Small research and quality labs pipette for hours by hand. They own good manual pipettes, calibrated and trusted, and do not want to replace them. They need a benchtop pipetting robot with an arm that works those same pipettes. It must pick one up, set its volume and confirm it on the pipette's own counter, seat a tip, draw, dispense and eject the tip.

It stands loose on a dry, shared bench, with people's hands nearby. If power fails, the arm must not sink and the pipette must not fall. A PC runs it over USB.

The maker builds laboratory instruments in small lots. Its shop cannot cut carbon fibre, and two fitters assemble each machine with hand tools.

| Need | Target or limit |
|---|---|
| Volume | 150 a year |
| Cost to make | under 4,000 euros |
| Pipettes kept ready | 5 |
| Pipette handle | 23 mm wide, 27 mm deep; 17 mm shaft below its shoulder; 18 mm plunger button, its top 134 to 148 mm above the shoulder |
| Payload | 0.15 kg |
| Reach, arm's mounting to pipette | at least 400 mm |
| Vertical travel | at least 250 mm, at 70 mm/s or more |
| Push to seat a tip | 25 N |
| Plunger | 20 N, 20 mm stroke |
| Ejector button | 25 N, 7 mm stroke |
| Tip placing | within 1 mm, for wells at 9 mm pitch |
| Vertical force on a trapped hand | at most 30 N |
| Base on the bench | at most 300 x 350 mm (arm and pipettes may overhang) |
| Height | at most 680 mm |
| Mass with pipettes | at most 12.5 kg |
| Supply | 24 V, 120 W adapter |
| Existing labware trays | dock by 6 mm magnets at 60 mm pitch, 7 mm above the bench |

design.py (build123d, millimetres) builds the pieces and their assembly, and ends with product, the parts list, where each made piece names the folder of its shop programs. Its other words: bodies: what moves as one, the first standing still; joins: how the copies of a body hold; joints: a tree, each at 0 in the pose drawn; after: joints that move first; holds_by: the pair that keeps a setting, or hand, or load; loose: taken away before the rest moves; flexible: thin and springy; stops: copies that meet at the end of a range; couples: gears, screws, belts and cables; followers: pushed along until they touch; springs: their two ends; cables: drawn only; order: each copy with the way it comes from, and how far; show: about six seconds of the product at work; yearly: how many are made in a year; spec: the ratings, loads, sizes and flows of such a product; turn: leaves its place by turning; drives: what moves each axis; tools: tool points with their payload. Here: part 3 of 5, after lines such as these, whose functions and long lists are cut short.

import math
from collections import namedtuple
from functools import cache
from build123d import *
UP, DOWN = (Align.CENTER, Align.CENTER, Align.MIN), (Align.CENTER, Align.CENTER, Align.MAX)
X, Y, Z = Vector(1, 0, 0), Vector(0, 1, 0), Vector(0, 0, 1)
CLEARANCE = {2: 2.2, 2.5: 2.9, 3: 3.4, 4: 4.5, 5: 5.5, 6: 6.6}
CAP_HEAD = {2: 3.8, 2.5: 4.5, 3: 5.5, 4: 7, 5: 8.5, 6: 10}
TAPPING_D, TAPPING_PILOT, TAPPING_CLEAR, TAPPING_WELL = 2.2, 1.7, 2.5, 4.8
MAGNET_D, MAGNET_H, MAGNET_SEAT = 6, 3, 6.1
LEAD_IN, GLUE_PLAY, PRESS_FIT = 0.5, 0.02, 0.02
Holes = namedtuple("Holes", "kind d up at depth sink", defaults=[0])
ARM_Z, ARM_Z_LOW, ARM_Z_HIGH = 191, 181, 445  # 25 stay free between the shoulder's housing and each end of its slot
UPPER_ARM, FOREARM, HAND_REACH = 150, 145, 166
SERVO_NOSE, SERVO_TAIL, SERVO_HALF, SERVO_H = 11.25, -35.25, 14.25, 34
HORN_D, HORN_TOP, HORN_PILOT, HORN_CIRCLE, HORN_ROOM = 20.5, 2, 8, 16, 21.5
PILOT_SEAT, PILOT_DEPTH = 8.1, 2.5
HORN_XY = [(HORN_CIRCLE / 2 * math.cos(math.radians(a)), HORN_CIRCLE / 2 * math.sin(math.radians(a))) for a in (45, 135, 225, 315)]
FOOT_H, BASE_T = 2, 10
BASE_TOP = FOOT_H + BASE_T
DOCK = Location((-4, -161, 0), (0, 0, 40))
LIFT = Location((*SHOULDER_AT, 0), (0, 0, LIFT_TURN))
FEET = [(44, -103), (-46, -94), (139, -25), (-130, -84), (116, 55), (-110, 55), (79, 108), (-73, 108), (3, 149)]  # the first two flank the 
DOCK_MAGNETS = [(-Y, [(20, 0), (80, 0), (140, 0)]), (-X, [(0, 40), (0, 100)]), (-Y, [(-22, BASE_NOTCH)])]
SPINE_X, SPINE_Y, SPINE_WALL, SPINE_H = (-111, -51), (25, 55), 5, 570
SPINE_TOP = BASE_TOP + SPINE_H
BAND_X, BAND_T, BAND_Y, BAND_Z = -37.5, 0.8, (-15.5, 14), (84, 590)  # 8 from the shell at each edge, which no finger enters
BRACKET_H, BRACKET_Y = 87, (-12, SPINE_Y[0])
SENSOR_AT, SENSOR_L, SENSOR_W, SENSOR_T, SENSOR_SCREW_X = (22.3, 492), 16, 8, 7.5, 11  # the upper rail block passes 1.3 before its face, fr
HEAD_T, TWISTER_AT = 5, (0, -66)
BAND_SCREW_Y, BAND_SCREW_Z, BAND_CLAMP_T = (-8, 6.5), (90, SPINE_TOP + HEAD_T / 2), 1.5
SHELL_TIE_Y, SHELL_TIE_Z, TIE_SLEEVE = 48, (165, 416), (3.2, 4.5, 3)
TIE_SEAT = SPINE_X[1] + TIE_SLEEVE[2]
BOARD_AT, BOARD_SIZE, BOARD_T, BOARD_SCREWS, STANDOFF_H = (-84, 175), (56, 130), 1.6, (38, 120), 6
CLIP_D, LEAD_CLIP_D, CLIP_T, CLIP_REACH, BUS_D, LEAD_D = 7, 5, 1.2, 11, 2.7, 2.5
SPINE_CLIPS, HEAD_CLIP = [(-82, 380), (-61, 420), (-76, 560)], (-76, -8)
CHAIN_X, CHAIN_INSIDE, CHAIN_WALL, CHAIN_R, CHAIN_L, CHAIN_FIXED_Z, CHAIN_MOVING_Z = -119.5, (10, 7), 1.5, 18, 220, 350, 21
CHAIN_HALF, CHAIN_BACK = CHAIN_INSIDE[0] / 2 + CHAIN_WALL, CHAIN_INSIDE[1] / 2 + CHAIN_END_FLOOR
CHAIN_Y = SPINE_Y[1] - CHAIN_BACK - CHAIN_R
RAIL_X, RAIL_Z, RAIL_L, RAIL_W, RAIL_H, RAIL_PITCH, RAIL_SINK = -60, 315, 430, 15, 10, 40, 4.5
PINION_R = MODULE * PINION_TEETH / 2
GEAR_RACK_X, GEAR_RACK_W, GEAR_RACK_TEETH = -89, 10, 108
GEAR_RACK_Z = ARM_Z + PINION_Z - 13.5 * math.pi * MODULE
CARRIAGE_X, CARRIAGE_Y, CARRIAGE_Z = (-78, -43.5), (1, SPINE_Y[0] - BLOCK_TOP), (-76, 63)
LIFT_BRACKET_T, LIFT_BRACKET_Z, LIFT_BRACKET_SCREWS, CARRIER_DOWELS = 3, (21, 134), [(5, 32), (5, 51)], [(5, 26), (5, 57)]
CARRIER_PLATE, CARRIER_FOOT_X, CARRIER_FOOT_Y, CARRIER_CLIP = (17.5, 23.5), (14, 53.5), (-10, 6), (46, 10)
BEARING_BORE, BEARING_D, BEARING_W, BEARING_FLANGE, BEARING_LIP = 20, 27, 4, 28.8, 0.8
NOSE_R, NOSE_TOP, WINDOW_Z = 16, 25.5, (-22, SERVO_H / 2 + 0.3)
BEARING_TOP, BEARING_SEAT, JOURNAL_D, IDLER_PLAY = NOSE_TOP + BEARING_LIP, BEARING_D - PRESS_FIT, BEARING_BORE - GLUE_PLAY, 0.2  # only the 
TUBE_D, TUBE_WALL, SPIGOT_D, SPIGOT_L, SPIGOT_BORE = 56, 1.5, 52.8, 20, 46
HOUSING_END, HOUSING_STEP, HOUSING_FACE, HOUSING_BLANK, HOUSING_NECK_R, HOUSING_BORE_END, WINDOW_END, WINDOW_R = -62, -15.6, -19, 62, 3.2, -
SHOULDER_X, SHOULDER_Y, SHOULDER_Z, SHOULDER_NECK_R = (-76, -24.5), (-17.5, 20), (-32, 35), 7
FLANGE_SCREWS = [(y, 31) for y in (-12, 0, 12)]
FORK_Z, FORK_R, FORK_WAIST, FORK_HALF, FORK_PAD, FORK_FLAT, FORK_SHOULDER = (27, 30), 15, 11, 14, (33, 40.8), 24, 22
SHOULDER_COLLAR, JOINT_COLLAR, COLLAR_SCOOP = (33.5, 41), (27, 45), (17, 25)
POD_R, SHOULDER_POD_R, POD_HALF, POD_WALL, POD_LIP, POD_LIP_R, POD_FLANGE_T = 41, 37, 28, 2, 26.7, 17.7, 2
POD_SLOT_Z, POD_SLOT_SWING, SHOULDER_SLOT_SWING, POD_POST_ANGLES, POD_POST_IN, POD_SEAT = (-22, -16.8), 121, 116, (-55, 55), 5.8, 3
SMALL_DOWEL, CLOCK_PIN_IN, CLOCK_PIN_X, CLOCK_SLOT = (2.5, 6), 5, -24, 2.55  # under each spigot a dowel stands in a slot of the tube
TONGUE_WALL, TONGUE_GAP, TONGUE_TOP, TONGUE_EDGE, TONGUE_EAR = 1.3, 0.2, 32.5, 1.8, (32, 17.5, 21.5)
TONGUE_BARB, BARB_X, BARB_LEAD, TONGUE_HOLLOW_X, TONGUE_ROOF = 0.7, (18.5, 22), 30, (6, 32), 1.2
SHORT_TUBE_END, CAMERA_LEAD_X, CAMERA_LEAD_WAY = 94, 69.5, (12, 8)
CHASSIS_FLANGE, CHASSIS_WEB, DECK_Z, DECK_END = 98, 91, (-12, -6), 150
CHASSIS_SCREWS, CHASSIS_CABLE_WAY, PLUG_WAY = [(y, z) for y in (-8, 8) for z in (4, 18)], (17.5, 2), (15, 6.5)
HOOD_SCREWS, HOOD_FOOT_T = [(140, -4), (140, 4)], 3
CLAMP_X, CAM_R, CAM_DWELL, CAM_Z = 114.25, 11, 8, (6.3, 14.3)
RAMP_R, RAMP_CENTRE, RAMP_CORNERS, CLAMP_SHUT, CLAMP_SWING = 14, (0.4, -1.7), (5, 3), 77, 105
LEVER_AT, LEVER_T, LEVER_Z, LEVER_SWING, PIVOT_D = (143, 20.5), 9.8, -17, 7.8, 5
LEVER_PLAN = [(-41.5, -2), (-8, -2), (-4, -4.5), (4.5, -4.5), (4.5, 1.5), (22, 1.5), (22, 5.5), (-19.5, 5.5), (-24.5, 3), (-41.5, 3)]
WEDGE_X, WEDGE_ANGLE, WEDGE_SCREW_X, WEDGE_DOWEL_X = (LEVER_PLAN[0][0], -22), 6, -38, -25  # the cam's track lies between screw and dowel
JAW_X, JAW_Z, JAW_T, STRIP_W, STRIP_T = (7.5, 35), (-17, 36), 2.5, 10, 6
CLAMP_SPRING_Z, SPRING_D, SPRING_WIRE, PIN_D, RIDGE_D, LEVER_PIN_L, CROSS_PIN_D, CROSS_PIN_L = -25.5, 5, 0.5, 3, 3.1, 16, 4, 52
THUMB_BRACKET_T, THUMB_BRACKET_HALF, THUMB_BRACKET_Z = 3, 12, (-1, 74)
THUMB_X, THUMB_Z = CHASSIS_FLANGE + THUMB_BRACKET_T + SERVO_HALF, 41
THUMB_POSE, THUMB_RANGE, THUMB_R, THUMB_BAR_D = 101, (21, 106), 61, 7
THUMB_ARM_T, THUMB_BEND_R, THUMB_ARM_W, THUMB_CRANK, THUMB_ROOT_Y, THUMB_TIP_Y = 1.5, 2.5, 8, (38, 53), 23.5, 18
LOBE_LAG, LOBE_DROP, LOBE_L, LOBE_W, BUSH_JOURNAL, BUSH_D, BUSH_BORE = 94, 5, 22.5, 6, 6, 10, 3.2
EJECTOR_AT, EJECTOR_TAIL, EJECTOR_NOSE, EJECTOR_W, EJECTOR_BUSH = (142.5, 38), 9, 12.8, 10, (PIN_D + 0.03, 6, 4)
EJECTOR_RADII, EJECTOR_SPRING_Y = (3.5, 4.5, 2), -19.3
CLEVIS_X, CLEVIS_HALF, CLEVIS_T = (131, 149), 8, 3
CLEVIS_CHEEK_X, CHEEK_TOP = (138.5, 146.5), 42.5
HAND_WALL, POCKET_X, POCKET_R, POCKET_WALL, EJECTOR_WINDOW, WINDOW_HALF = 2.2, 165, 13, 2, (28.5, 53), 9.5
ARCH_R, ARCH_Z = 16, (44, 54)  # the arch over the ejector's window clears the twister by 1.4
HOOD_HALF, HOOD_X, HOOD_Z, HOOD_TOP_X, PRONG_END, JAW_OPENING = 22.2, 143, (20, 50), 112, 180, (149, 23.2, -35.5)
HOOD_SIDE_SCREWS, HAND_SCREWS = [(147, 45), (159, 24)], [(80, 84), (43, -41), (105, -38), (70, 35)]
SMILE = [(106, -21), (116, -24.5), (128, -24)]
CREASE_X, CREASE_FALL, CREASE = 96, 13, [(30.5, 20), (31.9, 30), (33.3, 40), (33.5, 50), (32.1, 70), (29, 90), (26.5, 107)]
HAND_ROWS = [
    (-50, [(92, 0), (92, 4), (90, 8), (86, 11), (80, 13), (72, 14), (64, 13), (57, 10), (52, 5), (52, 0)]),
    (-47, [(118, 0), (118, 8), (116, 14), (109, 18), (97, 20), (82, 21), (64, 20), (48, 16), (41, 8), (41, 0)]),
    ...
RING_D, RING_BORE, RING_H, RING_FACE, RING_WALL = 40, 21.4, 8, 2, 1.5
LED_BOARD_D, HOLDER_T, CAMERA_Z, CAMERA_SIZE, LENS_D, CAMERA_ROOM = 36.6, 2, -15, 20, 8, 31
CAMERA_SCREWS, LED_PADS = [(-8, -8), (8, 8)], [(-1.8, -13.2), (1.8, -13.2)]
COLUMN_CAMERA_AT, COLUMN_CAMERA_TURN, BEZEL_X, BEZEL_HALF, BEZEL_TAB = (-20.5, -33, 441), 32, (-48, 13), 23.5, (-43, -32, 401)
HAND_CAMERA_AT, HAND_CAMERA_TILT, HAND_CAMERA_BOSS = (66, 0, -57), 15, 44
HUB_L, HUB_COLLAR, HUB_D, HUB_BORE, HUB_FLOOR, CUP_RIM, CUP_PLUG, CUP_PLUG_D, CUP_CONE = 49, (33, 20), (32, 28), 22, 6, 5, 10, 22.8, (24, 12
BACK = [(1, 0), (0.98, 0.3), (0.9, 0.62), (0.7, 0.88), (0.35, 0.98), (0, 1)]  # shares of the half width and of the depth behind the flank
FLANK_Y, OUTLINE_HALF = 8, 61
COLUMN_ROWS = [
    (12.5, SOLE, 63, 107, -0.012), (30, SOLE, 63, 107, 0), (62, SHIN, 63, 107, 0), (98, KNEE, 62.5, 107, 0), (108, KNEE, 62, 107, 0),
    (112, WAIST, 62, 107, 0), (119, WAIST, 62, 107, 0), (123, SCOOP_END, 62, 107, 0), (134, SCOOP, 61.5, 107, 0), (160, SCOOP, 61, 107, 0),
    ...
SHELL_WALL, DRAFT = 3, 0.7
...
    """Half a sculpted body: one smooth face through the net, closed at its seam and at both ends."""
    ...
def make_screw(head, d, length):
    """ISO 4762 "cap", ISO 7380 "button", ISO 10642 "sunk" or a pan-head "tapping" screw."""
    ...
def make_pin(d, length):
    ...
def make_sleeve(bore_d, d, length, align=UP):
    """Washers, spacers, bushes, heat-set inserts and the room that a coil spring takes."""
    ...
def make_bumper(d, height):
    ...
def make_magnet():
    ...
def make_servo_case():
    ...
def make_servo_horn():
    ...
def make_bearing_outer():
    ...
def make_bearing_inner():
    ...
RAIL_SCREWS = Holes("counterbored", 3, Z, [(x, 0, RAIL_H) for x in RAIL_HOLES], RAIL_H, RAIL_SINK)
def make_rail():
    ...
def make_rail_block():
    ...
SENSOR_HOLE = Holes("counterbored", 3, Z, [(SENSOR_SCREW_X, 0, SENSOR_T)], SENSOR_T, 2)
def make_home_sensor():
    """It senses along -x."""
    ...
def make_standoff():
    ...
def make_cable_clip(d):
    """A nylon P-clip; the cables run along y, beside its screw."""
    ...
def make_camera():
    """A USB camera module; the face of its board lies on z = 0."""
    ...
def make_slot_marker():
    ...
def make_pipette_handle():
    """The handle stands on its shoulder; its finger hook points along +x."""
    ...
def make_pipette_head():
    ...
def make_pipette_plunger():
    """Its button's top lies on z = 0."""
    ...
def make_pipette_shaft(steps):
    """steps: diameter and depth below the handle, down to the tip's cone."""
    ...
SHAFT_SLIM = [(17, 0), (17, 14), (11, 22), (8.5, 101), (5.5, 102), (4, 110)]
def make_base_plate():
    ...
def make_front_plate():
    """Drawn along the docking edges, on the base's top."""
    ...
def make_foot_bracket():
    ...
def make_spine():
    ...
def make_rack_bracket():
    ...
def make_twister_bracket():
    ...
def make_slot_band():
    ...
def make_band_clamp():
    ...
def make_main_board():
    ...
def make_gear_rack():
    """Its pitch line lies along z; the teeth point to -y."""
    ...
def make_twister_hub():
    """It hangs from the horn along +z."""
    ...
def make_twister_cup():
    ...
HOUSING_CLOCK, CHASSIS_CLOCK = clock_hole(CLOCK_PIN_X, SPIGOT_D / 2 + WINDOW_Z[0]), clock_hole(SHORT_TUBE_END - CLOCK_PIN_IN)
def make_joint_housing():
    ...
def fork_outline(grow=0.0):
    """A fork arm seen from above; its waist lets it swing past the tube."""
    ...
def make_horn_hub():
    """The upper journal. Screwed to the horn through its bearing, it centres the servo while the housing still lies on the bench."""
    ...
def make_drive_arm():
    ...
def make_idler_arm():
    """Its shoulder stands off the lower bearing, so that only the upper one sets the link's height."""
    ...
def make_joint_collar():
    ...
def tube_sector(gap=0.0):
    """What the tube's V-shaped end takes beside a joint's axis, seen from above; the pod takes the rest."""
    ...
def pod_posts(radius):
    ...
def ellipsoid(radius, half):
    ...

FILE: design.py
def pod_half(radius, side, boss_plan, swing, saddle=None):
    """The upper (side 1) or lower (-1) half of a pod. Its lip lies on the housing's boss, and two screws from below draw the halves onto it."""
    with BuildPart() as room:
        add(ellipsoid(radius - POD_WALL, POD_HALF - POD_WALL))
        with Locations(*pod_posts(radius)):
            Cylinder(4, 2 * POD_HALF, mode=Mode.SUBTRACT)
        add(block((-radius, radius), (-radius, radius), (-NOSE_TOP, NOSE_TOP)), mode=Mode.INTERSECT)
    with BuildPart() as pod:
        add(ellipsoid(radius, POD_HALF))
        Cylinder(POD_LIP_R, 2 * POD_LIP)
        if saddle:
            add(saddle)
        add(block((-radius - 1, radius + 1), (-radius - 1, radius + 1), (0, side * POD_LIP)), mode=Mode.INTERSECT)
        add(room.part, mode=Mode.SUBTRACT)
        add(prism(boss_plan, Z, (-NOSE_TOP, NOSE_TOP)), mode=Mode.SUBTRACT)
        Cylinder(BEARING_FLANGE / 2 + 0.4, 2 * POD_HALF, mode=Mode.SUBTRACT)
        for x, y in pod_posts(radius):
            if side > 0:
                add(rod((x, y, 0), Z, 8, TAPPING_PILOT), mode=Mode.SUBTRACT)
            else:
                add(rod((x, y, 0), -Z, POD_SEAT, TAPPING_CLEAR), mode=Mode.SUBTRACT)
                add(rod((x, y, -POD_SEAT), -Z, POD_HALF, TAPPING_WELL), mode=Mode.SUBTRACT)
        if side < 0:  # the cables swing in this slot
            reach = radius + 20
            fan = outline([(0, 0), *((reach * cos(a), reach * sin(a)) for a in (-swing, -60, 0, 60, swing))])
            add(prism(fan, Z, POD_SLOT_Z), mode=Mode.SUBTRACT)
    return pod.part

def joint_pod(side):
    with BuildSketch() as boss:
        Circle(NOSE_R + 0.3)
        add(oblong((-30, 0), (-9.5, 9.5)))
    with BuildPart() as pod:
        add(pod_half(POD_R, side, boss.sketch, POD_SLOT_SWING))
        add(prism(tube_sector(0.3), Z, (-POD_HALF, POD_HALF)), mode=Mode.SUBTRACT)
        add(rod((HOUSING_STEP + 0.3, 0, 0), -X, 30, SPIGOT_D + 0.6) & block((-50, 0), (-30, 30), (-NOSE_TOP, NOSE_TOP)), mode=Mode.SUBTRACT)
    return pod.part


def make_pod_top():
    return joint_pod(1)


def make_pod_bottom():
    return joint_pod(-1)


def shoulder_pod(side):
    back = SHOULDER_X[1] + POD_FLANGE_T
    with BuildSketch() as boss:
        Circle(NOSE_R + 0.3)
        add(outline([(0, -9), (-19, -9), (back - 1, -11.8), (back - 1, 11.8), (-19, 9), (0, 9)]))
    with BuildPart() as pod:
        add(pod_half(SHOULDER_POD_R, side, boss.sketch, SHOULDER_SLOT_SWING, block((back - 1, -8), (-13.2, 13.2), (-POD_LIP, POD_LIP))))
        add(block((-50, back), (-50, 50), (-50, 50)), mode=Mode.SUBTRACT)
        add(LIFT.inverse() * block((0, SLOT_FRONT_X + 1), (-30, -23), (-50, 50)), mode=Mode.SUBTRACT)  # passes the column's front edge
        if side > 0:
            flange = outline([(-16.5, NOSE_TOP), (16.5, NOSE_TOP), (16.5, SHOULDER_Z[1], 4), (-16.5, SHOULDER_Z[1], 4)])
            add(prism(flange, X, (SHOULDER_X[1], back)))
            bore(Holes("clear", 2.5, X, [(back, y, z) for y, z in FLANGE_SCREWS], POD_FLANGE_T))
    return pod.part


def make_shoulder_pod_top():
    return shoulder_pod(1)


def make_shoulder_pod_bottom():
    return shoulder_pod(-1)


def tongue(plan):
    """A cover that clips over a fork arm's waist; its wider end reaches down beside the collar's flat.
    It lies on the arm at both ends, and is hollow between them, so that its roof springs with the barbs, which slope both ways."""
    start, half, low = TONGUE_EAR
    ears = oblong((start, FORK_PAD[1] + TONGUE_GAP + TONGUE_WALL), (-half, half), 2.5)
    wall, root = FORK_WAIST + TONGUE_GAP, FORK_Z[0] + TONGUE_GAP
    tip = root - TONGUE_BARB - TONGUE_BARB / tan(BARB_LEAD)
    barb = [(wall, root), (wall - TONGUE_BARB, root - TONGUE_BARB), (wall, tip), (wall + TONGUE_WALL, tip), (wall + TONGUE_WALL, root)]
    with BuildSketch() as hollow:
        add(plan)
        offset(amount=-TONGUE_WALL)
        add(oblong(TONGUE_HOLLOW_X, (-half, half)), mode=Mode.INTERSECT)
        for side in (1, -1):  # the tabs that carry the barbs
            add(oblong(BARB_X, (side * wall, side * (wall + TONGUE_WALL))), mode=Mode.SUBTRACT)
    with BuildPart() as cover:
        with BuildSketch(Plane.XY.offset(FORK_Z[0])):
            add([plan, ears])
        extrude(amount=TONGUE_TOP - FORK_Z[0])
        fillet(cover.edges().group_by(Axis.Z)[-1], TONGUE_EDGE)
        add(prism(ears, Z, (low, FORK_Z[0])))
        add(prism(fork_outline(TONGUE_GAP), Z, (low, FORK_Z[1])), mode=Mode.SUBTRACT)
        add(prism(hollow.sketch, Z, (FORK_Z[0], TONGUE_TOP - TONGUE_ROOF)), mode=Mode.SUBTRACT)
        for side in (1, -1):
            add(prism(outline([(side * y, z) for y, z in barb]), X, BARB_X))
        add(rod((FORK_PAD[1], 0, 0), X, 5, TUBE_D + 0.5), mode=Mode.SUBTRACT)
        add(rod((0, 0, 0), X, FORK_PAD[1], TUBE_D + 0.5) & block((0, 50), (-half, half), (0, FORK_FLAT + 0.5)), mode=Mode.SUBTRACT)
    return cover.part


def make_tongue():
    return tongue(fork_outline(TONGUE_GAP + TONGUE_WALL))


def make_shoulder_tongue():
    r, end = FORK_R + TONGUE_GAP + TONGUE_WALL, FORK_PAD[1] + TONGUE_GAP + TONGUE_WALL
    with BuildSketch() as plan:
        Circle(r)
        add(outline([(0, -r), (end, -r, 2.5), (end, r, 2.5), (0, r)]))
    return tongue(plan.sketch)


# ---- Hand

def chassis_profile():
    r, start = SPIGOT_D / 2, SHORT_TUBE_END - SPIGOT_L
    return [(0, CHASSIS_WEB), (SPIGOT_BORE / 2, CHASSIS_WEB), (SPIGOT_BORE / 2, start), (r - LEAD_IN, start), (r, start + LEAD_IN), (r, SHORT_TUBE_END),
            (TUBE_D / 2, SHORT_TUBE_END), (TUBE_D / 2, DECK_END), (0, DECK_END)]


def plug_way():
    with BuildSketch() as slot:
        with Locations(CHASSIS_CABLE_WAY):
            SlotOverall(*PLUG_WAY, rotation=90)
    return slot.sketch.face()


def make_hand_chassis():
    with BuildPart() as chassis:
        add(turned(chassis_profile(), Axis.X))
        for deck, beyond in zip(DECK_Z, (-TUBE_D, TUBE_D)):
            add(block((CHASSIS_FLANGE, DECK_END), (-TUBE_D, TUBE_D), (deck, beyond)), mode=Mode.SUBTRACT)
        add(rod((CLAMP_X, 0, DECK_Z[0]), Z, DECK_T, HORN_ROOM), mode=Mode.SUBTRACT)
        add(prism(plug_way(), X, (CHASSIS_WEB, CHASSIS_FLANGE)), mode=Mode.SUBTRACT)
        bore(*CHASSIS_HOLES.values(), CHASSIS_CLOCK)
    return chassis.part


def cam_outline():
    """Each lobe has a dwell that leaves the jaws open, a flank that brings them in, and a ramp of 7 degrees that locks itself wherever the servo stops."""
    apex, far = CAM_R / cos(CAM_DWELL), 2 * RAMP_R
    flanks = [(far, apex - far * tan(CAM_DWELL)), (0, apex, CAM_R), (-far, apex - far * tan(CAM_DWELL))]
    with BuildSketch() as ramp:
        with Locations(RAMP_CENTRE):
            Circle(RAMP_R)
        add(oblong((0, far), (-far, far)), mode=Mode.INTERSECT)
    with BuildSketch() as lobes:
        with PolarLocations(0, 2):
            add(ramp.sketch)
        add(outline([*flanks, *((-x, -y, *r) for x, y, *r in flanks)]), mode=Mode.INTERSECT)
        corners = [v.center() for v in lobes.vertices() if abs(v.X) > CAM_R / 2]
        for corner in corners:
            fillet(lobes.vertices().sort_by_distance(corner)[0], RAMP_CORNERS[corner.X * corner.Y < 0])
    return lobes.sketch.face()


def make_clamp_cam():
    with BuildPart() as cam:
        add(prism(cam_outline(), Z, CAM_Z))
        add(rod((0, 0, HORN_TOP), Z, CAM_Z[0] - HORN_TOP, HORN_D))
        add(rod((0, 0, HORN_TOP), Z, CAM_Z[1] - HORN_TOP, PILOT_SEAT), mode=Mode.SUBTRACT)
        bore(CAM_HOLES)
    return cam.part


def lever_outline():
    return outline([(x, y, r) for (x, y), r in zip(LEVER_PLAN, (0, 4, 4, 3, 2.2, 0, 2, 4, 4, 0))])


def make_clamp_lever():
    with BuildPart() as lever:
        add(prism(lever_outline(), Z, (-LEVER_T / 2, LEVER_T / 2)))
        bore(*LEVER_HOLES.values())
    return lever.part


def wedge_outline():
    """Its face touches the open cam's dwell, and lies along the hand when the jaw grips."""
    cam_x, cam_y = CLAMP_X - LEVER_AT[0], -LEVER_AT[1]
    face = lambda x: round(cam_y + CAM_R / cos(WEDGE_ANGLE) + (x - cam_x) * tan(WEDGE_ANGLE), 2)
    return outline([(WEDGE_X[0], WEDGE_Y), (WEDGE_X[0], face(WEDGE_X[0]), 1), (WEDGE_X[1], face(WEDGE_X[1]), 1), (WEDGE_X[1], WEDGE_Y)])


def make_clamp_wedge():
    with BuildPart() as wedge:
        add(prism(wedge_outline(), Z, (-LEVER_T / 2, LEVER_T / 2)))
        bore(*WEDGE_HOLES.values())
    return wedge.part


def make_jaw():
    with BuildPart() as jaw:
        add(prism(oblong(JAW_X, JAW_Z, 2), Y, (JAW_Y - JAW_T, JAW_Y)))
        bore(JAW_HOLES)
    return jaw.part


def make_jaw_strip():
    with BuildPart() as strip:
        add(prism(oblong((JAW_X[1] - STRIP_W, JAW_X[1]), JAW_Z, 2), Y, (JAW_Y - JAW_T - STRIP_T, JAW_Y - JAW_T)))
    return strip.part


def spring_length(ends, pin_d=PIN_D):
    return round((ends[1] - ends[0]).length - (PIN_D + pin_d) / 2, 1)


def spring_seat(ends):
    along = (ends[1] - ends[0]).normalized()
    return Plane(ends[0] + along * (PIN_D / 2), z_dir=along).location


def make_clamp_spring():
    return make_sleeve(SPRING_D - 2 * SPRING_WIRE, SPRING_D, spring_length(CLAMP_SPRING))


def make_ejector_spring():
    return make_sleeve(SPRING_D - 2 * SPRING_WIRE, SPRING_D, spring_length(EJECTOR_SPRING, CROSS_PIN_D))


def make_thumb_bracket():
    with BuildPart() as bracket:
        add(prism(oblong((-THUMB_BRACKET_HALF, THUMB_BRACKET_HALF), THUMB_BRACKET_Z, 3), X, (0, THUMB_BRACKET_T)))
        bore(*THUMB_BRACKET_HOLES.values())
    return bracket.part


CRANK_ANGLE = math.degrees(math.atan2(THUMB_ROOT_Y - THUMB_TIP_Y, THUMB_CRANK[1] - THUMB_CRANK[0]))


def thumb_arm_outline(driven, length=THUMB_R):
    """The arm lies along x; the lobes of both arms lift the ends of the ejector's cross pin."""
    with BuildSketch() as plan:
        Circle(12)
        with Locations((length / 2, 0)):
            SlotCenterToCenter(length, THUMB_ARM_W)
        add(Rot(0, 0, -LOBE_LAG) * Pos(0, -LOBE_DROP) * outline([(0, 0), (LOBE_L, 0, 1), (LOBE_L, -LOBE_W, 4), (0, -LOBE_W)]))
        if driven:
            with Locations(*HORN_XY):
                Circle(CLEARANCE[2] / 2, mode=Mode.SUBTRACT)
        else:
            Circle(BUSH_JOURNAL / 2 + 0.1, mode=Mode.SUBTRACT)
        with Locations((length, 0)):
            Circle(CLEARANCE[3] / 2, mode=Mode.SUBTRACT)
    return plan.sketch.face()


def thumb_arm(side):
    t, r, lean = THUMB_ARM_T, THUMB_BEND_R, THUMB_ARM_T * tan(CRANK_ANGLE / 2)
    edge_on = [(-15, THUMB_ROOT_Y), (THUMB_CRANK[0], THUMB_ROOT_Y, r), (THUMB_CRANK[1], THUMB_TIP_Y, r + t), (THUMB_R + 6, THUMB_TIP_Y), (THUMB_R + 6, THUMB_TIP_Y + t),
               (THUMB_CRANK[1] + lean, THUMB_TIP_Y + t, r), (THUMB_CRANK[0] + lean, THUMB_ROOT_Y + t, r + t), (-15, THUMB_ROOT_Y + t)]
    with BuildPart() as arm:
        add(prism(outline([(x, side * y, *radius) for x, y, *radius in edge_on]), Z, (-30, 30)))
        add(prism(thumb_arm_outline(side > 0), Y, (-30, 30)), mode=Mode.INTERSECT)
    return arm.part


def make_thumb_drive_arm():
    return thumb_arm(1)


def make_thumb_idler_arm():
    return thumb_arm(-1)


def make_thumb_bar():
    with BuildPart() as bar:
        Cylinder(THUMB_BAR_D / 2, 2 * THUMB_TIP_Y)
        chamfer(bar.edges().filter_by(GeomType.CIRCLE), 0.3)
        bore(*THUMB_BAR_HOLES)
    return bar.part


def make_thumb_hub():
    with BuildPart() as hub:
        add(make_sleeve(PILOT_SEAT, HORN_D, THUMB_HUB_T))
        bore(THUMB_HUB_HOLES)
    return hub.part


BUSH_SHOULDER = THUMB_ROOT_Y - SERVO_H / 2 - 0.1
BUSH_L = BUSH_SHOULDER + THUMB_ARM_T + 0.2


def make_thumb_bush():
    r = BUSH_JOURNAL / 2
    with BuildPart() as bush:
        add(turned([(BUSH_BORE / 2, 0), (BUSH_D / 2, 0), (BUSH_D / 2, BUSH_SHOULDER), (r, BUSH_SHOULDER), (r, BUSH_L - 0.2), (r - 0.2, BUSH_L), (BUSH_BORE / 2, BUSH_L)]))
    return bush.part


def ejector_outline():
    """Tail, boss and nose, joined by their common tangents."""
    discs = list(zip((-EJECTOR_TAIL, 0, EJECTOR_NOSE), EJECTOR_RADII))
    with BuildSketch() as plan:
        for (x0, r0), (x1, r1) in zip(discs, discs[1:]):
            s = (r0 - r1) / (x1 - x0)
            c = math.sqrt(1 - s * s)
            with BuildLine():
                ThreePointArc((x0 + r0 * s, r0 * c), (x0 - r0, 0), (x0 + r0 * s, -r0 * c))
                ThreePointArc((x1 + r1 * s, r1 * c), (x1 + r1, 0), (x1 + r1 * s, -r1 * c))
                for side in (1, -1):
                    Line((x0 + r0 * s, side * r0 * c), (x1 + r1 * s, side * r1 * c))
            make_face()
    return plan.sketch.face()


def make_ejector_cam():
    with BuildPart() as cam:
        add(prism(ejector_outline(), Y, (-EJECTOR_W / 2, EJECTOR_W / 2)))
        bore(*EJECTOR_HOLES.values())
    return cam.part


def make_ejector_clevis():
    """It stands on the clamp servo's back; the ejector's tail rests on its foot."""
    with BuildPart() as clevis:
        add(prism(oblong(CLEVIS_X, (-SERVO_HALF, SERVO_HALF), 2), Z, (CLEVIS_Z, CLEVIS_Z + CLEVIS_T)))
        for side in (1, -1):
            add(block(CLEVIS_CHEEK_X, (side * (EJECTOR_W / 2 + 0.15), side * CLEVIS_HALF), (CLEVIS_Z, CHEEK_TOP)))
        bore(*CLEVIS_HOLES.values())
    return clevis.part


@cache
def hand_net():
    return net([[Vector(x, y, z) for x, y in row] for z, row in HAND_ROWS])


@cache
def hand_body():
    return lofted(hand_net())


@cache
def hand_room():
    floor, roof = HAND_ROWS[0][0] + HAND_WALL, HAND_ROWS[-1][0] - HAND_WALL
    grid = inset(hand_net(), HAND_WALL)[2:-3]
    grid[0], grid[-1] = ([Vector(p.X, p.Y, z) for p in row] for row, z in ((grid[0], floor + 0.8), (grid[-1], roof - 1.5)))
    for row in grid:
        row[0], row[-1] = (Vector(p.X, -1, p.Z) for p in (row[0], row[-1]))
    return lofted(grid)


def thumb_sweep(corners):
    """A body round the thumb's axis, from corners (radius, y)."""
    return Pos(THUMB_X, 0, THUMB_Z) * Rot(-90, 0, 0) * turned(corners)


def pipette_pocket(r):
    return rod((POCKET_X, 0, -60), Z, 140, 2 * r) + block((POCKET_X, 200), (-r, r), (-60, 80))


def make_hood():
    """The hand's front between the thumb's slots, with the pipette's pocket and the two prongs that guide it in."""
    inside_bar = THUMB_R - THUMB_BAR_D / 2 - 1
    swept = thumb_sweep([(0, -1), (inside_bar, -1), (inside_bar, THUMB_TIP_Y - 1), (THUMB_CRANK[1] - 1, THUMB_TIP_Y - 1), (THUMB_CRANK[0] - 2, HOOD_HALF), (0, HOOD_HALF)])
    keep = (swept & prism(outline([(HOOD_X, HOOD_Z[1]), (190, HOOD_Z[1]), (190, 110), (HOOD_TOP_X, 110), (HOOD_TOP_X, 85), (HOOD_X - 8, 66)]), Y, (-1, 30))) + block((HOOD_X, 190), (-1, HOOD_HALF), HOOD_Z)
    wall = POCKET_R + POCKET_WALL
    with BuildPart() as room:
        add(hand_room())
        add(thumb_sweep([(0, -2), (inside_bar - HAND_WALL, -2), (inside_bar - HAND_WALL, 40), (0, 40)]), mode=Mode.INTERSECT)
        add(block((DECK_END, 190), (-2, wall), (0, 72)), mode=Mode.SUBTRACT)
        add(block((HAND_REACH - ARCH_R - HAND_WALL - 0.5, 190), (-2, wall), (EJECTOR_WINDOW[1] - 4, 76)), mode=Mode.SUBTRACT)
        add(block((HOOD_X - 1, 190), (wall - 0.4, 30), (0, HOOD_Z[1] - 1)), mode=Mode.SUBTRACT)
    with BuildPart() as hood:
        add(hand_body())
        add(keep, mode=Mode.INTERSECT)
        add(room.part, mode=Mode.SUBTRACT)
        prong = prism(outline([(155, HOOD_Z[0]), (PRONG_END, HOOD_Z[0], 1.5), (PRONG_END, 27, 2), (167, 29, 12), (158, 38), (155, 38)]), Y, (0, 30))
        add(prong & prism(outline([(150, 5), (170, POCKET_R), (PRONG_END + 0.5, POCKET_R + 1.5, 2), (PRONG_END + 0.5, 20.5, 2), (168, HOOD_HALF), (150, HOOD_HALF)]), Z, (0, 50)))
        add(block((DECK_END, POCKET_X - 7), (0, wall), (JAW_OPENING[2] + 0.5, HOOD_Z[0])))
        add(prism(outline([(HOOD_SCREWS[0][0] - 4, 0), (DECK_END, 0), (DECK_END, 8), (HOOD_SCREWS[0][0] - 4, 8, 3)]), Z, (DECK_Z[0] - HOOD_FOOT_T, DECK_Z[0])))
        add(pipette_pocket(POCKET_R), mode=Mode.SUBTRACT)
        add(Pos(HAND_REACH, 0) * turned([(0, ARCH_Z[0]), (POCKET_R - 1, ARCH_Z[0]), (ARCH_R, ARCH_Z[1], 12), (ARCH_R, 110), (0, 110)]), mode=Mode.SUBTRACT)
        window = [(side * WINDOW_HALF, z, r) for side, z, r in ((-1, EJECTOR_WINDOW[0], 3), (1, EJECTOR_WINDOW[0], 3), (1, EJECTOR_WINDOW[1], 7), (-1, EJECTOR_WINDOW[1], 7))]
        add(prism(outline(window), X, (HOOD_X, POCKET_X)), mode=Mode.SUBTRACT)
        for x, z in HOOD_SIDE_SCREWS:
            add(rod((x, HOOD_HALF, z), -Y, 6.6, TAPPING_PILOT), mode=Mode.SUBTRACT)
        mirror(about=Plane.XZ)
        bore(HOOD_HOLES)
    return hood.part


SIDE_SEAT, HAND_SEAT = HOOD_HALF + 3.3, 2.5


def behind_crease(deeper=0.0):
    """What lies outside the hand's rear cheek."""
    back, line = Vector(-1, -tan(CREASE_FALL), 0), [Vector(CREASE_X, y - deeper, z) for y, z in CREASE]
    outside = Wire([Edge.make_spline(line), *Wire.make_polygon([line[-1], line[-1] + Y * 20, line[0] + Y * 20, line[0]], close=False).edges()])
    return Solid.extrude(Pos(back * -10) * Face(outside), back * 40)


@cache
def hand_half(post_d):
    """The left half of the hand's cover, before its joining holes."""
    with BuildPart() as room:
        add(hand_room())
        add(behind_crease(HAND_WALL), mode=Mode.SUBTRACT)
        for x, z in HAND_SCREWS:
            add(rod((x, -2, z), Y, 50, post_d), mode=Mode.SUBTRACT)
        for x, z in HOOD_SIDE_SCREWS:
            add(rod((x, HOOD_HALF - 1, z), Y, 30, post_d + 1), mode=Mode.SUBTRACT)
    seat, floor = RING_D / 2 + 0.15, -RING_H - HOLDER_T
    arm_out, slot_floor = THUMB_ROOT_Y + THUMB_ARM_T + 0.8, THUMB_Z - THUMB_ARM_W / 2 - 1.2
    slot = thumb_sweep([(25, -1), (80, -1), (80, THUMB_TIP_Y + 4), (THUMB_CRANK[1], THUMB_TIP_Y + 4), (THUMB_CRANK[0] + 1, arm_out), (25, arm_out)])
    with BuildPart() as shell:
        add(hand_body())
        add(behind_crease(), mode=Mode.SUBTRACT)
        add(HAND_CAMERA * turned([(0, 1.2), (HAND_CAMERA_BOSS / 2, 1.2, 1), (HAND_CAMERA_BOSS / 2, -18), (HAND_CAMERA_BOSS / 2 - 6, -25), (0, -25)]) & block((0, 200), (0, 50), (-100, 0)))
        add(room.part - HAND_CAMERA * rod((0, 0, 5), -Z, 5 - floor + 2, HAND_CAMERA_BOSS - 1), mode=Mode.SUBTRACT)
        add(HAND_CAMERA * turned([(0, 2), (seat - 1.6, 2), (seat - 1.6, 0.1), (seat, 0.1), (seat, floor), (CAMERA_ROOM / 2, floor), (CAMERA_ROOM / 2, -16), (0, -16)]), mode=Mode.SUBTRACT)
        add(rod((CHASSIS_FLANGE + 0.5, 0, 0), -X, 80, TUBE_D + 0.4), mode=Mode.SUBTRACT)
        add(block((0, FORK_PAD[1] + 2.2), (-1, 30), (-TONGUE_TOP - 0.6, 0)), mode=Mode.SUBTRACT)
        add(slot & prism(outline([*((x, slot_floor + (x - THUMB_X) * tan(THUMB_RANGE[0])) for x in (THUMB_X, 200)), (200, 130), (93, 130), (93, 95), (105, 70)]), Y, (-1, 30)), mode=Mode.SUBTRACT)
        add(block((HOOD_X - 5, 200), (-1, HOOD_HALF + 0.2), (HOOD_Z[0] - 0.5, HOOD_Z[1] + 2.5)), mode=Mode.SUBTRACT)
        add(block((JAW_OPENING[0], 200), (-1, JAW_OPENING[1]), (JAW_OPENING[2], HOOD_Z[0] - 0.4)), mode=Mode.SUBTRACT)
        add(pipette_pocket(POCKET_R + 0.3), mode=Mode.SUBTRACT)
        with BuildSketch(Plane.XZ.offset(-25)):
            SlotArc(Edge.make_three_point_arc(*SMILE), 1.6)
        extrude(amount=-20, mode=Mode.SUBTRACT)
        for x, z in HOOD_SIDE_SCREWS:
            add(rod((x, HOOD_HALF, z), Y, 10, TAPPING_CLEAR), mode=Mode.SUBTRACT)
            add(rod((x, SIDE_SEAT, z), Y, 20, TAPPING_WELL, 10), mode=Mode.SUBTRACT)
    return shell.part


def make_hand_shell_left():
    with BuildPart() as shell:
        add(hand_half(7.4))
        for x, z in HAND_SCREWS:
            add(rod((x, 0, z), Y, 8, TAPPING_PILOT), mode=Mode.SUBTRACT)
    return shell.part


def make_hand_shell_right():
    with BuildPart() as shell:
        mirror(hand_half(7.4), about=Plane.XZ)
        for x, z in HAND_SCREWS:
            add(rod((x, 0, z), -Y, HAND_SEAT, TAPPING_CLEAR), mode=Mode.SUBTRACT)
            add(rod((x, -HAND_SEAT, z), -Y, 40, TAPPING_WELL), mode=Mode.SUBTRACT)
    return shell.part


# ---- Cameras

def light_ring_profile():
    r = RING_D / 2
    return [(RING_BORE / 2, 0), (r, 0, 1), (r, -RING_H), (r - RING_WALL, -RING_H), (r - RING_WALL, -RING_FACE), (RING_BORE / 2, -RING_FACE)]


def make_light_ring():
    with BuildPart() as ring:
        add(turned(light_ring_profile()))
    return ring.part


def make_led_board():
    return make_sleeve(RING_BORE, LED_BOARD_D, BOARD_T)


def make_camera_holder():
    tube_r, lens, back = RING_BORE / 2 - 0.15, LENS_D / 2 + 0.2, -RING_H - HOLDER_T
    with BuildPart() as holder:
        add(turned([(lens, back), (RING_D / 2, back), (RING_D / 2, -RING_H), (tube_r, -RING_H), (tube_r, 0, 0.5), (tube_r - 1.5, 0), (tube_r - 1.5, -6), (lens, -6)]))
        with Locations(*((x, y, CAMERA_Z) for x, y in CAMERA_SCREWS)):
            Cylinder(2.6, back - CAMERA_Z, align=UP)
            Cylinder(TAPPING_PILOT / 2, 5.8, align=UP, mode=Mode.SUBTRACT)
        with Locations((0, 0, back)), PolarLocations(7.3, 4):  # vents
            Box(1, 4, 4, align=UP, mode=Mode.SUBTRACT)
        with Locations((0, LED_PADS[0][1], back)):  # the LED board's lead
            Box(6, 3.4, HOLDER_T, align=UP, mode=Mode.SUBTRACT)
    return holder.part


def camera_window(gap=0.0):
    """The opening for the bezel, across the seam of the column's shells."""
    z, half = COLUMN_CAMERA_AT[2], BEZEL_HALF - gap
    left, right = BEZEL_X[0] + gap, BEZEL_X[1] - gap
    wide = half + 0.5
    plan = outline([(left, z - half, half - 2), (0, z - wide), (right, z - half + 8, 6), (right, z + half - 8, 6), (0, z + wide), (left, z + half, half - 2)])
    return prism(plan, Y, (-48, -18))


def make_camera_bezel():
    """The dished seat that turns the column's camera toward the twister; a piece of its own"""
    seat = -RING_H - HOLDER_T
    with BuildPart() as bezel:
        add(column_body() & camera_window(0.2))
        add(column_body().mirror(Plane.YZ) & camera_window(0.2))
        add(COLUMN_CAMERA * rod((0, 0, seat), -Z, 12, RING_D + 0.6) & camera_window(0.2))
        add(block((-60, 20), (-23, 0), (400, 480)), mode=Mode.SUBTRACT)
        add(COLUMN_CAMERA * rod((0, 0, seat - 2.5), Z, 20, RING_D + 4) & block((-44, 10), (-24, 0), (400, 480)))
        add(prism(outline([(BEZEL_TAB[0], BEZEL_TAB[2], 2), (BEZEL_TAB[1], BEZEL_TAB[2], 2), (BEZEL_TAB[1], 432), (BEZEL_TAB[0], 432)]), Y, (-30.8, -29.2)))
        add(COLUMN_CAMERA * turned([(0, -30), (CAMERA_ROOM / 2, -30), (CAMERA_ROOM / 2, seat), (RING_D / 2 + 0.2, seat), (RING_D / 2 + 0.2, 0), (RING_D / 2 + 2.7, 30), (0, 30)]), mode=Mode.SUBTRACT)
    return bezel.part



@cache
def column_net():
    rows = []
    for z, front, half, rear, fall in COLUMN_ROWS:
        points = [(x * half / max(front[-1][0] + 1, OUTLINE_HALF), y) for x, y in front] + [(a * half, FLANK_Y + b * (rear - FLANK_Y)) for a, b in BACK]
        rows.append([Vector(x, y, z - fall * x) for x, y in points])
    return net(rows)


@cache
def column_body():
    return lofted(column_net())


@cache
def column_room():
    grid = inset(column_net(), SHELL_WALL)
    top, fall = COLUMN_ROWS[-1][0], COLUMN_ROWS[-1][-1]
    grid[0] = [Vector(p.X, p.Y, BASE_TOP - 2) for p in grid[0]]
    for row in grid:
        row[0], row[-1] = (Vector(-1, p.Y, p.Z) for p in (row[0], row[-1]))
    grid[-1] = [Vector(p.X, p.Y, top - SHELL_WALL - fall * p.X) for p in grid[-1]]
    return lofted(grid)


def column_flat(depth):
    """The flat that the shoulder runs along, or the same a wall further in."""
    x, low, high = FLAT_X - depth, SLOT_Z[0] - 4 - depth, SLOT_Z[1] + 3 + depth
    return prism(outline([(x, low, 5 + depth), (x + 30, low - 14), (x + 30, high + 1), (x, high, 2 + depth)]), Y, (-80, 120))


def seam_openings():
    """What both shells share at their seam: the twister's hole, the camera's window and the notch for the connector panel."""
    half = PANEL_HALF + 0.5
    top = BASE_TOP + PANEL_H + 0.3
    return [rod((*TWISTER_AT, 510), Z, 38, TWISTER_HOLE), camera_window(),
            prism(outline([(-half, 0), (half, 0), (half, top), (0, top + 0.4), (-half, top)]), Y, (PANEL_Y - 9, 120))]


def screw_recess(at):
    """A shell screw's recess and its clearance hole: ISO 273 medium in the middle boss, coarse in the others."""
    recess, hole = (RECESS_D, CLEARANCE[4]) if at == DATUM_BOSS else (CAP_HEAD[4] + SHRINK_PLAY, 4 + SHRINK_PLAY)
    return rod((BOSS_PILOT + SHELL_WALL, *at), X, 70, recess, DRAFT) + rod((BOSS_PILOT, *at), X, 4, hole)

def pilot_socket(at):
    """The socket for a pilot of the left shell: close, a slot that points at the close one, or wide."""
    close, wide = BOSS_D + PILOT_PLAY, BOSS_D + SHRINK_PLAY
    with BuildSketch() as socket:
        with Locations(at):
            if at == SLOTTED_BOSS:
                SlotOverall(wide, close, rotation=math.degrees(math.atan2(at[1] - DATUM_BOSS[1], at[0] - DATUM_BOSS[0])))
            else:
                Circle((close if at == DATUM_BOSS else wide) / 2)
    return prism(socket.sketch, X, (-1, BOSS_PILOT))


Moulding = namedtuple("Moulding", "outside room pierced cored")


@cache
def right_moulding():
    """The right shell's outside, its room, what is pierced from outside, and what is cored from the seam."""
    beyond = lambda x: LIFT * block((x, 0), (0, 100), (0, 600))
    bosses = [rod((-2, y, z), X, 70, RECESS_D + 4.6, DRAFT) for y, z in SHELL_SCREWS]
    bosses += [rod((-2, y - 1.8, z), X, 70, RECESS_D + 4.6, DRAFT) for y, z in SHELL_SCREWS if z < SLOT_Z[0]]  # the lowest joins the front wall
    bosses += [rod((30, PLUG_Y, z), X, 15, PLUG_D[1] + 4.6, 2) & beyond(SPINE_X[1]) for z in SHELL_TIE_Z]
    pierced = [prism(oblong(SLOT_Y, SLOT_Z, 3), X, (SLOT_FRONT_X, 80))]
    pierced += [screw_recess(at) for at in SHELL_SCREWS]
    pierced += [rod((30, PLUG_Y, z), X, 30, PLUG_D[1] - 0.4, DRAFT) & beyond(TIE_SEAT) for z in SHELL_TIE_Z]
    cored = seam_openings() + [pilot_socket(at) for at in SHELL_SCREWS]
    return Moulding(column_body() - column_flat(0), column_room() - column_flat(SHELL_WALL) - bosses, pierced, cored)


def stub(wall):
    """The root of the pipette rack, or its room."""
    _, wide, high = RACK_ROWS[0]
    grow = lambda x: 2 * ((x - RACK_ROOT) * tan(DRAFT) - wall)
    sections = [(Plane.YZ.offset(x) * Pos(RACK_Y, RACK_Z) * SlotOverall(wide + grow(x), high + grow(x), mode=Mode.PRIVATE)).wire() for x in (STUB_END + wall, wall - 13)]
    return Solid.make_loft(sections, True) - ROOT * block((-40, wall), (-60, 60), (-40, 40))


@cache
def left_moulding():
    flip = lambda body: body.mirror(Plane.YZ)
    bosses = [rod((BOSS_PILOT, y, z), -X, 70, BOSS_D, DRAFT) for y, z in SHELL_SCREWS]
    pilots = [rod((BOSS_PILOT, y, z), -X, BOSS_PILOT + 1, BOSS_D, DRAFT) for y, z in SHELL_SCREWS]
    outside = flip(column_body()) + stub(0) + pilots
    room = flip(column_room()) + stub(SHELL_WALL) - bosses
    pierced = [rod(point(ROOT, SHELL_WALL / 2, y, z) + X * 4, -X, 8, ROOT_SPACER[1] + 0.6) & ROOT * block((-10, SHELL_WALL), (-40, 40), (-20, 20)) for y, z in ROOT_SCREWS]
    cored = seam_openings() + [rod((BOSS_PILOT + 1, y, z), -X, 7, INSERT_D) + rod((BOSS_PILOT - 6, y, z), -X, depth, INSERT_D, -0.5) for (y, z), depth in zip(SHELL_SCREWS, BOSS_CORES)]
    return Moulding(outside, room, pierced, cored)


def make_column_shell_right():
    """The holes for its two ties to the spine lie askew to the mould's pull, and are drilled."""
    outside, room, pierced, cored = right_moulding()
    with BuildPart() as shell:
        add(outside)
        add(room, mode=Mode.SUBTRACT)
        add(pierced, mode=Mode.SUBTRACT)
        add(cored, mode=Mode.SUBTRACT)
        bore(TIE_HOLES)
    return shell.part


def make_column_shell_left():
    outside, room, pierced, cored = left_moulding()
    with BuildPart() as shell:
        add(outside)
        add(room, mode=Mode.SUBTRACT)
        add(pierced, mode=Mode.SUBTRACT)
        add(cored, mode=Mode.SUBTRACT)
    return shell.part


# ---- Pipette rack, drawn from the middle of its root

def rack_body(rows, wall=0.0, below=0.0):
    """The upper half of the rack, or of its room."""
    grid = []
    for angle, wide, high in rows:
        w, h = wide / 2 - wall, high / 2 - wall
        flank = [(w, -below), (w, 0.3 * h), (w - 0.3 * h, 0.8 * h), (w - 0.8 * h, h)]
        section = [*flank, (0, h), *((-r, z) for r, z in reversed(flank))]
        grid.append([Vector(-(RACK_R + r) * sin(angle), (RACK_R + r) * cos(angle) - RACK_R, z) for r, z in section])
    grid[0] = [p - X * (p.Y - grid[0][len(section) // 2].Y) * tan(HINGE_SKEW - rows[0][0]) for p in grid[0]]  # it begins along the hinge
    return lofted(net(grid))


def slot_shape(width, back, front=-60):
    return oblong((front, back), (-width / 2, width / 2), width / 2 - 1.5)


def funnel(low, high, span):
    """It widens from one outline to the other."""
    return Solid.make_loft([Pos(0, 0, z) * face.outer_wire() for face, z in zip((low, high), span)], True)


SLOT_BACK = PIPETTE_BODY[0] / 2 + 0.3


@cache
def rack_half():
    """Hollow between its slots; the root is solid round the hinge."""
    with BuildPart() as room:
        add(rack_body([(5.5, 62, 38.5), *RACK_ROWS[1:-2], (80.4, 24, 22)], RACK_WALL, 1))
        for slot in SLOTS:
            add(slot * prism(slot_shape(SLOT_W + 2 * RACK_WALL, SLOT_BACK + RACK_WALL), Z, (-30, 40)), mode=Mode.SUBTRACT)
    with BuildPart() as half:
        add(rack_body(RACK_ROWS))
        add(room.part, mode=Mode.SUBTRACT)
        add(SKEW * block((-0.3, 1), (-40, 40), (-1, 30)), mode=Mode.SUBTRACT)
    return half.part


def hinge_pocket():
    leaf = block((LEAF_END - 0.1, 1), (-HINGE_HALF - 0.15, HINGE_HALF + 0.15), HINGE_BLOCK_Z)
    return SKEW * (leaf + block((-ROOT_T - 0.3, 1), (-HINGE_HALF - 0.5, HINGE_HALF + 0.5), (HINGE_BLOCK_Z[0] - 0.6, HINGE_BLOCK_Z[1] + 3)))


@cache
def marker_seats():
    """Each slot's marker lies on the rack's inner shoulder, between the slot and the root."""
    body, out = rack_body(RACK_ROWS), []
    for angle in SLOT_ANGLES:
        frame = Pos(0, -RACK_R) * Rot(0, 0, 90 + angle - MARKER_LEAD) * Pos(RACK_R - 45, 0, 30)
        skin = max(body.faces(), key=lambda f: f.area)
        at = skin.closest_points(frame.position)[0]
        out.append(Plane(at + (at - frame.position).normalized() * 1.0, z_dir=frame.position - at).location)
    return out


def make_rack_top():
    with BuildPart() as top:
        add(rack_half())
        for slot, marker in zip(SLOTS, marker_seats()):
            add(slot * prism(slot_shape(SLOT_W, SLOT_BACK), Z, (0, 40)), mode=Mode.SUBTRACT)
            add(slot * funnel(slot_shape(SLOT_W, SLOT_BACK), slot_shape(SLOT_W + 2 * SLOT_FLARE, SLOT_BACK + SLOT_FLARE), SLOT_FLARE_Z), mode=Mode.SUBTRACT)
            add(marker * rod((0, 0, 0), Z, 4, MARKER_D + 0.2), mode=Mode.SUBTRACT)
        add(hinge_pocket(), mode=Mode.SUBTRACT)
        add(SKEW * prism(outline([(1, 0), (LEAF_END - 0.1, 0), (LEAF_END - 0.1, HINGE_BLOCK_Z[1] + 1), (HINGE_X - KNUCKLE_R - 1, 17), (HINGE_X - KNUCKLE_R - 1, 25), (1, 25)]), Y, (-CHEEK_HALF - 0.3, CHEEK_HALF + 0.3)), mode=Mode.SUBTRACT)
        add(SKEW * (block((HINGE_X, 1), (-40, 40), (HINGE_Z, 25)) - rod((HINGE_X, -50, HINGE_Z), Y, 100, 2 * KNUCKLE_R - 0.4)), mode=Mode.SUBTRACT)  # room to fold
        add(SKEW * rod((HINGE_X, 0, HINGE_Z), Y, 40, 3), mode=Mode.SUBTRACT)  # a key reaches the hinge's screw from the rear
    return top.part


LEAF_SEAT = 2.5


def make_rack_bottom():
    """Each pipette's shoulder drops into a seat, behind two lips that slope into it at 45 degrees; the hand lifts it over them."""
    seat, ramp = slot_shape(SLOT_W, SLOT_BACK, SEAT_FRONT), 0.5 - SLOT_LEDGE - SEAT_WALL
    with BuildPart() as bottom:
        mirror(rack_half(), about=Plane.XY)
        for slot in SLOTS:
            add(slot * prism(seat, Z, (0, SEAT_WALL)), mode=Mode.SUBTRACT)
            add(slot * funnel(seat, slot_shape(SLOT_W, SLOT_BACK, SEAT_FRONT - ramp), (SEAT_WALL, SEAT_WALL + ramp)), mode=Mode.SUBTRACT)
            add(slot * prism(slot_shape(SLOT_NECK, SLOT_NECK / 2), Z, (-40, 40)), mode=Mode.SUBTRACT)
        add(hinge_pocket(), mode=Mode.SUBTRACT)
        for x, y in LEAF_SCREWS:
            add(SKEW * rod((x, y, HINGE_BLOCK_Z[0]), -Z, LEAF_SEAT, CLEARANCE[3]), mode=Mode.SUBTRACT)
            add(SKEW * rod((x, y, HINGE_BLOCK_Z[0] - LEAF_SEAT), -Z, 10, 6.4), mode=Mode.SUBTRACT)
    return bottom.part


def root_outline():
    """The hinge's fixed half from the side: its flange, and the lug above it."""
    with BuildSketch() as side:
        add(outline([(0, HINGE_BLOCK_Z[0]), (0, HINGE_Z + KNUCKLE_R, KNUCKLE_R), (HINGE_X - KNUCKLE_R, HINGE_Z + KNUCKLE_R, KNUCKLE_R), (HINGE_X - KNUCKLE_R, HINGE_Z - 2, 4), (-ROOT_T, HINGE_BLOCK_Z[1] + 1.5, 4.2), (-ROOT_T, HINGE_BLOCK_Z[0])]))
    return side.sketch.face()


def make_hinge_root():
    with BuildPart() as root:
        add(block((-ROOT_T, 0), (-HINGE_HALF, HINGE_HALF), HINGE_BLOCK_Z))
        add(prism(root_outline(), Y, (-LUG_HALF, LUG_HALF)))
        bore(*ROOT_HOLES.values())
    return root.part


def leaf_outline():
    """The hinge's moving half from the side; its heel bears on the root's flange."""
    top = HINGE_Z + KNUCKLE_R
    return outline([(-ROOT_T, HINGE_BLOCK_Z[0]), (-ROOT_T, HINGE_BLOCK_Z[1] + 2.6, 4.2), (HINGE_X + 4.3, HINGE_Z - 2.6, 3), (HINGE_X + 4.3, top, 4.2), (HINGE_X - 2.8, top, 4.2),
                    (LEAF_END, HINGE_BLOCK_Z[1]), (LEAF_END, HINGE_BLOCK_Z[0])])


def make_hinge_leaf():
    with BuildPart() as leaf:
        add(block((LEAF_END, -ROOT_T), (-HINGE_HALF, HINGE_HALF), HINGE_BLOCK_Z))
        add(prism(leaf_outline(), Y, (-CHEEK_HALF, CHEEK_HALF)))
        add(block((LEAF_END - 1, 1), CHEEK_GAP, (HINGE_BLOCK_Z[1], 25)), mode=Mode.SUBTRACT)
        bore(*LEAF_HOLES.values())
    return leaf.part


# ---- Where the copies lie

def on(frames, *places):
    """Each of the places in each of the frames."""
    frames = frames if isinstance(frames, list) else [frames]
    return [frame * place for frame in frames for group in places for place in (group if isinstance(group, list) else [group])]


def facing(at, direction):
    return Plane(at, z_dir=direction).location


SERVOS = [CARRIAGE * LIFT_SERVO, *on(INNER, JOINT_SERVO), HAND * CLAMP_SERVO, HAND * THUMB_SERVO, TWISTER_SERVO]
HORNS = [SERVOS[0], *on(OUTER, JOINT_SERVO), SERVOS[4], HAND * THUMB * THUMB_HORN, TWISTER_SERVO]
ON_HORN, BOTH_SIDES = Pos(0, 0, HORN_TOP), [Location(), FLIP]
BEARINGS = [side * Pos(0, 0, BEARING_TOP - BEARING_W) for side in BOTH_SIDES]
HEAD, GEAR_RACK = LIFT * Pos(0, 0, SPINE_TOP), LIFT * Pos(GEAR_RACK_X, PINION_R, GEAR_RACK_Z)
SENSOR, THUMB_BRACKET = LIFT * Plane((SPINE_X[1], *SENSOR_AT), Y, X).location, HAND * Pos(CHASSIS_FLANGE, 0, 0)
ON_SPINE = [ON_BASE * Plane(place, X, Y).location for place in SPINE_HOLES["clips"].at]
CLIPS = [ON_SPINE[0], SERVOS[0] * Plane(CARRIER_HOLES["clip"].at[0], X, Y).location]
LEAD_CLIPS = [*ON_SPINE[1:], HEAD * Pos(*HEAD_CLIP, HEAD_T)]
CHAIN_PLATE, CHAIN_BRACKET = LIFT * Pos(0, SPINE_Y[1], CHAIN_FIXED_Z), CARRIAGE * Pos(0, 0, CHAIN_MOVING_Z)
CHAIN_ENDS = [CHAIN_PLATE * Pos(CHAIN_X, -CHAIN_BACK), CHAIN_BRACKET * Pos(CHAIN_X, CHAIN_Y - CHAIN_R) * Rot(0, 0, 180)]
BRAKE = SERVOS[0] * Pos(0, 0, CARRIER_PLATE[1])
COLLAR_BACKS = [SHOULDER_COLLAR[1], JOINT_COLLAR[1], JOINT_COLLAR[1]]
CLOCK_PINS = [*(frame * Pos(back + CLOCK_PIN_IN, 0, 0) for frame, back in zip(OUTER, COLLAR_BACKS)), *on(INNER[1:], Pos(CLOCK_PIN_X, 0, 0)), HAND * Pos(SHORT_TUBE_END - CLOCK_PIN_IN, 0, 0)]
TIES = [LIFT * facing((TIE_SEAT, SHELL_TIE_Y, z), X) for z in SHELL_TIE_Z]
PANEL_FACE = PANEL * Plane((0, 0, 0), -X, Y).location
USB_SOCKET = PANEL_FACE * Pos(0, USB_Z, -PANEL_T)
THUMB_BUSH = HAND * facing((THUMB_X, -SERVO_H / 2, THUMB_Z), -Y)
HAND_LEVERS, PIPETTES = on(HAND, LEVERS), on(RACK, SLOTS)
ANCHOR, HINGE = HAND * facing(SPRING_ANCHOR, -Y), ROOT * facing((HINGE_X, 0, HINGE_Z), Y)

if __name__ == "__main__":
    servo_case, servo_horn, magnet = make_servo_case(), make_servo_horn(), make_magnet()
    bearing_outer, bearing_inner, drive_arm, idler_arm = make_bearing_outer(), make_bearing_inner(), make_drive_arm(), make_idler_arm()
    joint_housing, joint_collar, pod_top, pod_bottom = make_joint_housing(), make_joint_collar(), make_pod_top(), make_pod_bottom()
    joint_tongue, shoulder_tongue, rail_block, band_clamp = make_tongue(), make_shoulder_tongue(), make_rail_block(), make_band_clamp()
    lever, wedge, jaw, strip = make_clamp_lever(), make_clamp_wedge(), make_jaw(), make_jaw_strip()
    camera, holder, led_board, light_ring = make_camera(), make_camera_holder(), make_led_board(), make_light_ring()
    handle, head, plunger, slim_shaft = make_pipette_handle(), make_pipette_head(), make_pipette_plunger(), make_pipette_shaft(SHAFT_SLIM)
    small_dowel, horn_hub = make_pin(*SMALL_DOWEL), make_horn_hub()
    marker, markers = make_slot_marker(), on(RACK, marker_seats())
    assembly = Compound(children=[
        Pos(0, 0, FOOT_H) * make_base_plate(),  # Base plate-1
        *[Pos(x, y, FOOT_H) * make_bumper(20, FOOT_H) for x, y in FEET],  # Foot
        *[Pos(0, 0, FOOT_H) * place * magnet for k in range(len(DOCK_MAGNETS)) for place in seats(BASE_HOLES[f"magnets {k}"], MAGNET_H)],  # Docking magnet
        DOCK * Pos(0, 0, BASE_TOP) * make_front_plate(),  # Front plate-1
        ON_BASE * make_foot_bracket(),  # Foot bracket-1
        *[Pos(0, 0, FOOT_H) * place * make_pin(5, 16) for place in seats(BASE_HOLES["dowels"], 8)],  # Base dowel
        *[Pos(0, 0, FOOT_H) * place * make_screw("sunk", 6, 20) for place in seats(BASE_HOLES["bracket"])],  # Base screw
        ON_BASE * make_spine(),  # Spine-1
        *[ON_BASE * place * make_screw("cap", 5, 16) for place in seats(BRACKET_HOLES["spine"], -SPINE_WALL)],  # Spine screw
        LIFT * make_rack_bracket(),  # Rack bracket-1
        *[LIFT * place * make_pin(4, 10) for place in seats(RACK_BRACKET_HOLES["dowels"], 5.5)],  # Rack bracket dowel
        LIFT * seats(RACK_BRACKET_HOLES["spine"], -SPINE_WALL)[0] * make_screw("cap", 6, 16),  # Rack bracket screw-1
        ON_BASE * Pos(-55, 6.5, BRACKET_H) * FLIP * make_bumper(12, ARM_Z_LOW + CARRIAGE_Z[0] - BASE_TOP - BRACKET_H),  # Lower stop-1
        HEAD * Pos(CARRIAGE_X[0] - LIFT_BRACKET_T / 2, 0, 0) * make_bumper(10, SPINE_TOP - ARM_Z_HIGH - LIFT_BRACKET_Z[1]),  # Upper stop-1
        SENSOR * make_home_sensor(),  # Home sensor-1
        SENSOR * seats(SENSOR_HOLE)[0] * make_screw("cap", 3, 10),  # Sensor screw-1
        LIFT * Pos(0, 0, RAIL_Z) * RAIL * make_rail(),  # Rail-1
        *[LIFT * Pos(0, 0, RAIL_Z) * RAIL * place * make_screw("cap", 3, 10) for place in seats(RAIL_SCREWS)],  # Rail screw
        GEAR_RACK * make_gear_rack(),  # Gear rack-1
        *[GEAR_RACK * place * make_screw("cap", 4, 12) for place in seats(GEAR_RACK_HOLES, -SPINE_WALL)],  # Gear rack screw
        HEAD * make_twister_bracket(),  # Twister bracket-1
        *[HEAD * place * make_screw("sunk", 3, 12) for place in seats(HEAD_HOLES["spine"])],  # Twister bracket screw
        *[HEAD * place * make_screw("sunk", 2.5, 8) for place in seats(HEAD_HOLES["servo"])],  # Twister servo screw
        TWISTER_SERVO * ON_HORN * make_twister_hub(),  # Twister hub-1
        *[TWISTER_SERVO * ON_HORN * place * make_screw("cap", 2, 10) for place in seats(HUB_HOLES)],  # Twister hub screw
        TWISTER_SERVO * ON_HORN * Pos(0, 0, HUB_L) * make_twister_cup(),  # Twister cup-1
        LIFT * Pos(BAND_X, 0, 0) * make_slot_band(),  # Slot band-1
        *[LIFT * Pos(BAND_X + BAND_T, 0, z) * band_clamp for z in BAND_SCREW_Z],  # Band clamp
        *[LIFT * facing((BAND_X + BAND_T + BAND_CLAMP_T, y, z), X) * make_screw("button", 2.5, 8) for z in BAND_SCREW_Z for y in BAND_SCREW_Y],  # Band screw
        BOARD * make_main_board(),  # Main board-1
        *[BOARD * Pos(x, y, -STANDOFF_H) * make_standoff() for x, y in BOARD_XY],  # Standoff
        *[BOARD * Pos(x, y, BOARD_T) * make_screw("button", 3, 5) for x, y in BOARD_XY],  # Board screw
        *[place * make_cable_clip(CLIP_D) for place in CLIPS],  # Cable clip
        *[place * make_cable_clip(LEAD_CLIP_D) for place in LEAD_CLIPS],  # Lead clip
        *[place * Pos(0, 0, 2 * CLIP_T) * make_screw("button", 4, 8) for place in CLIPS + LEAD_CLIPS],  # Clip screw
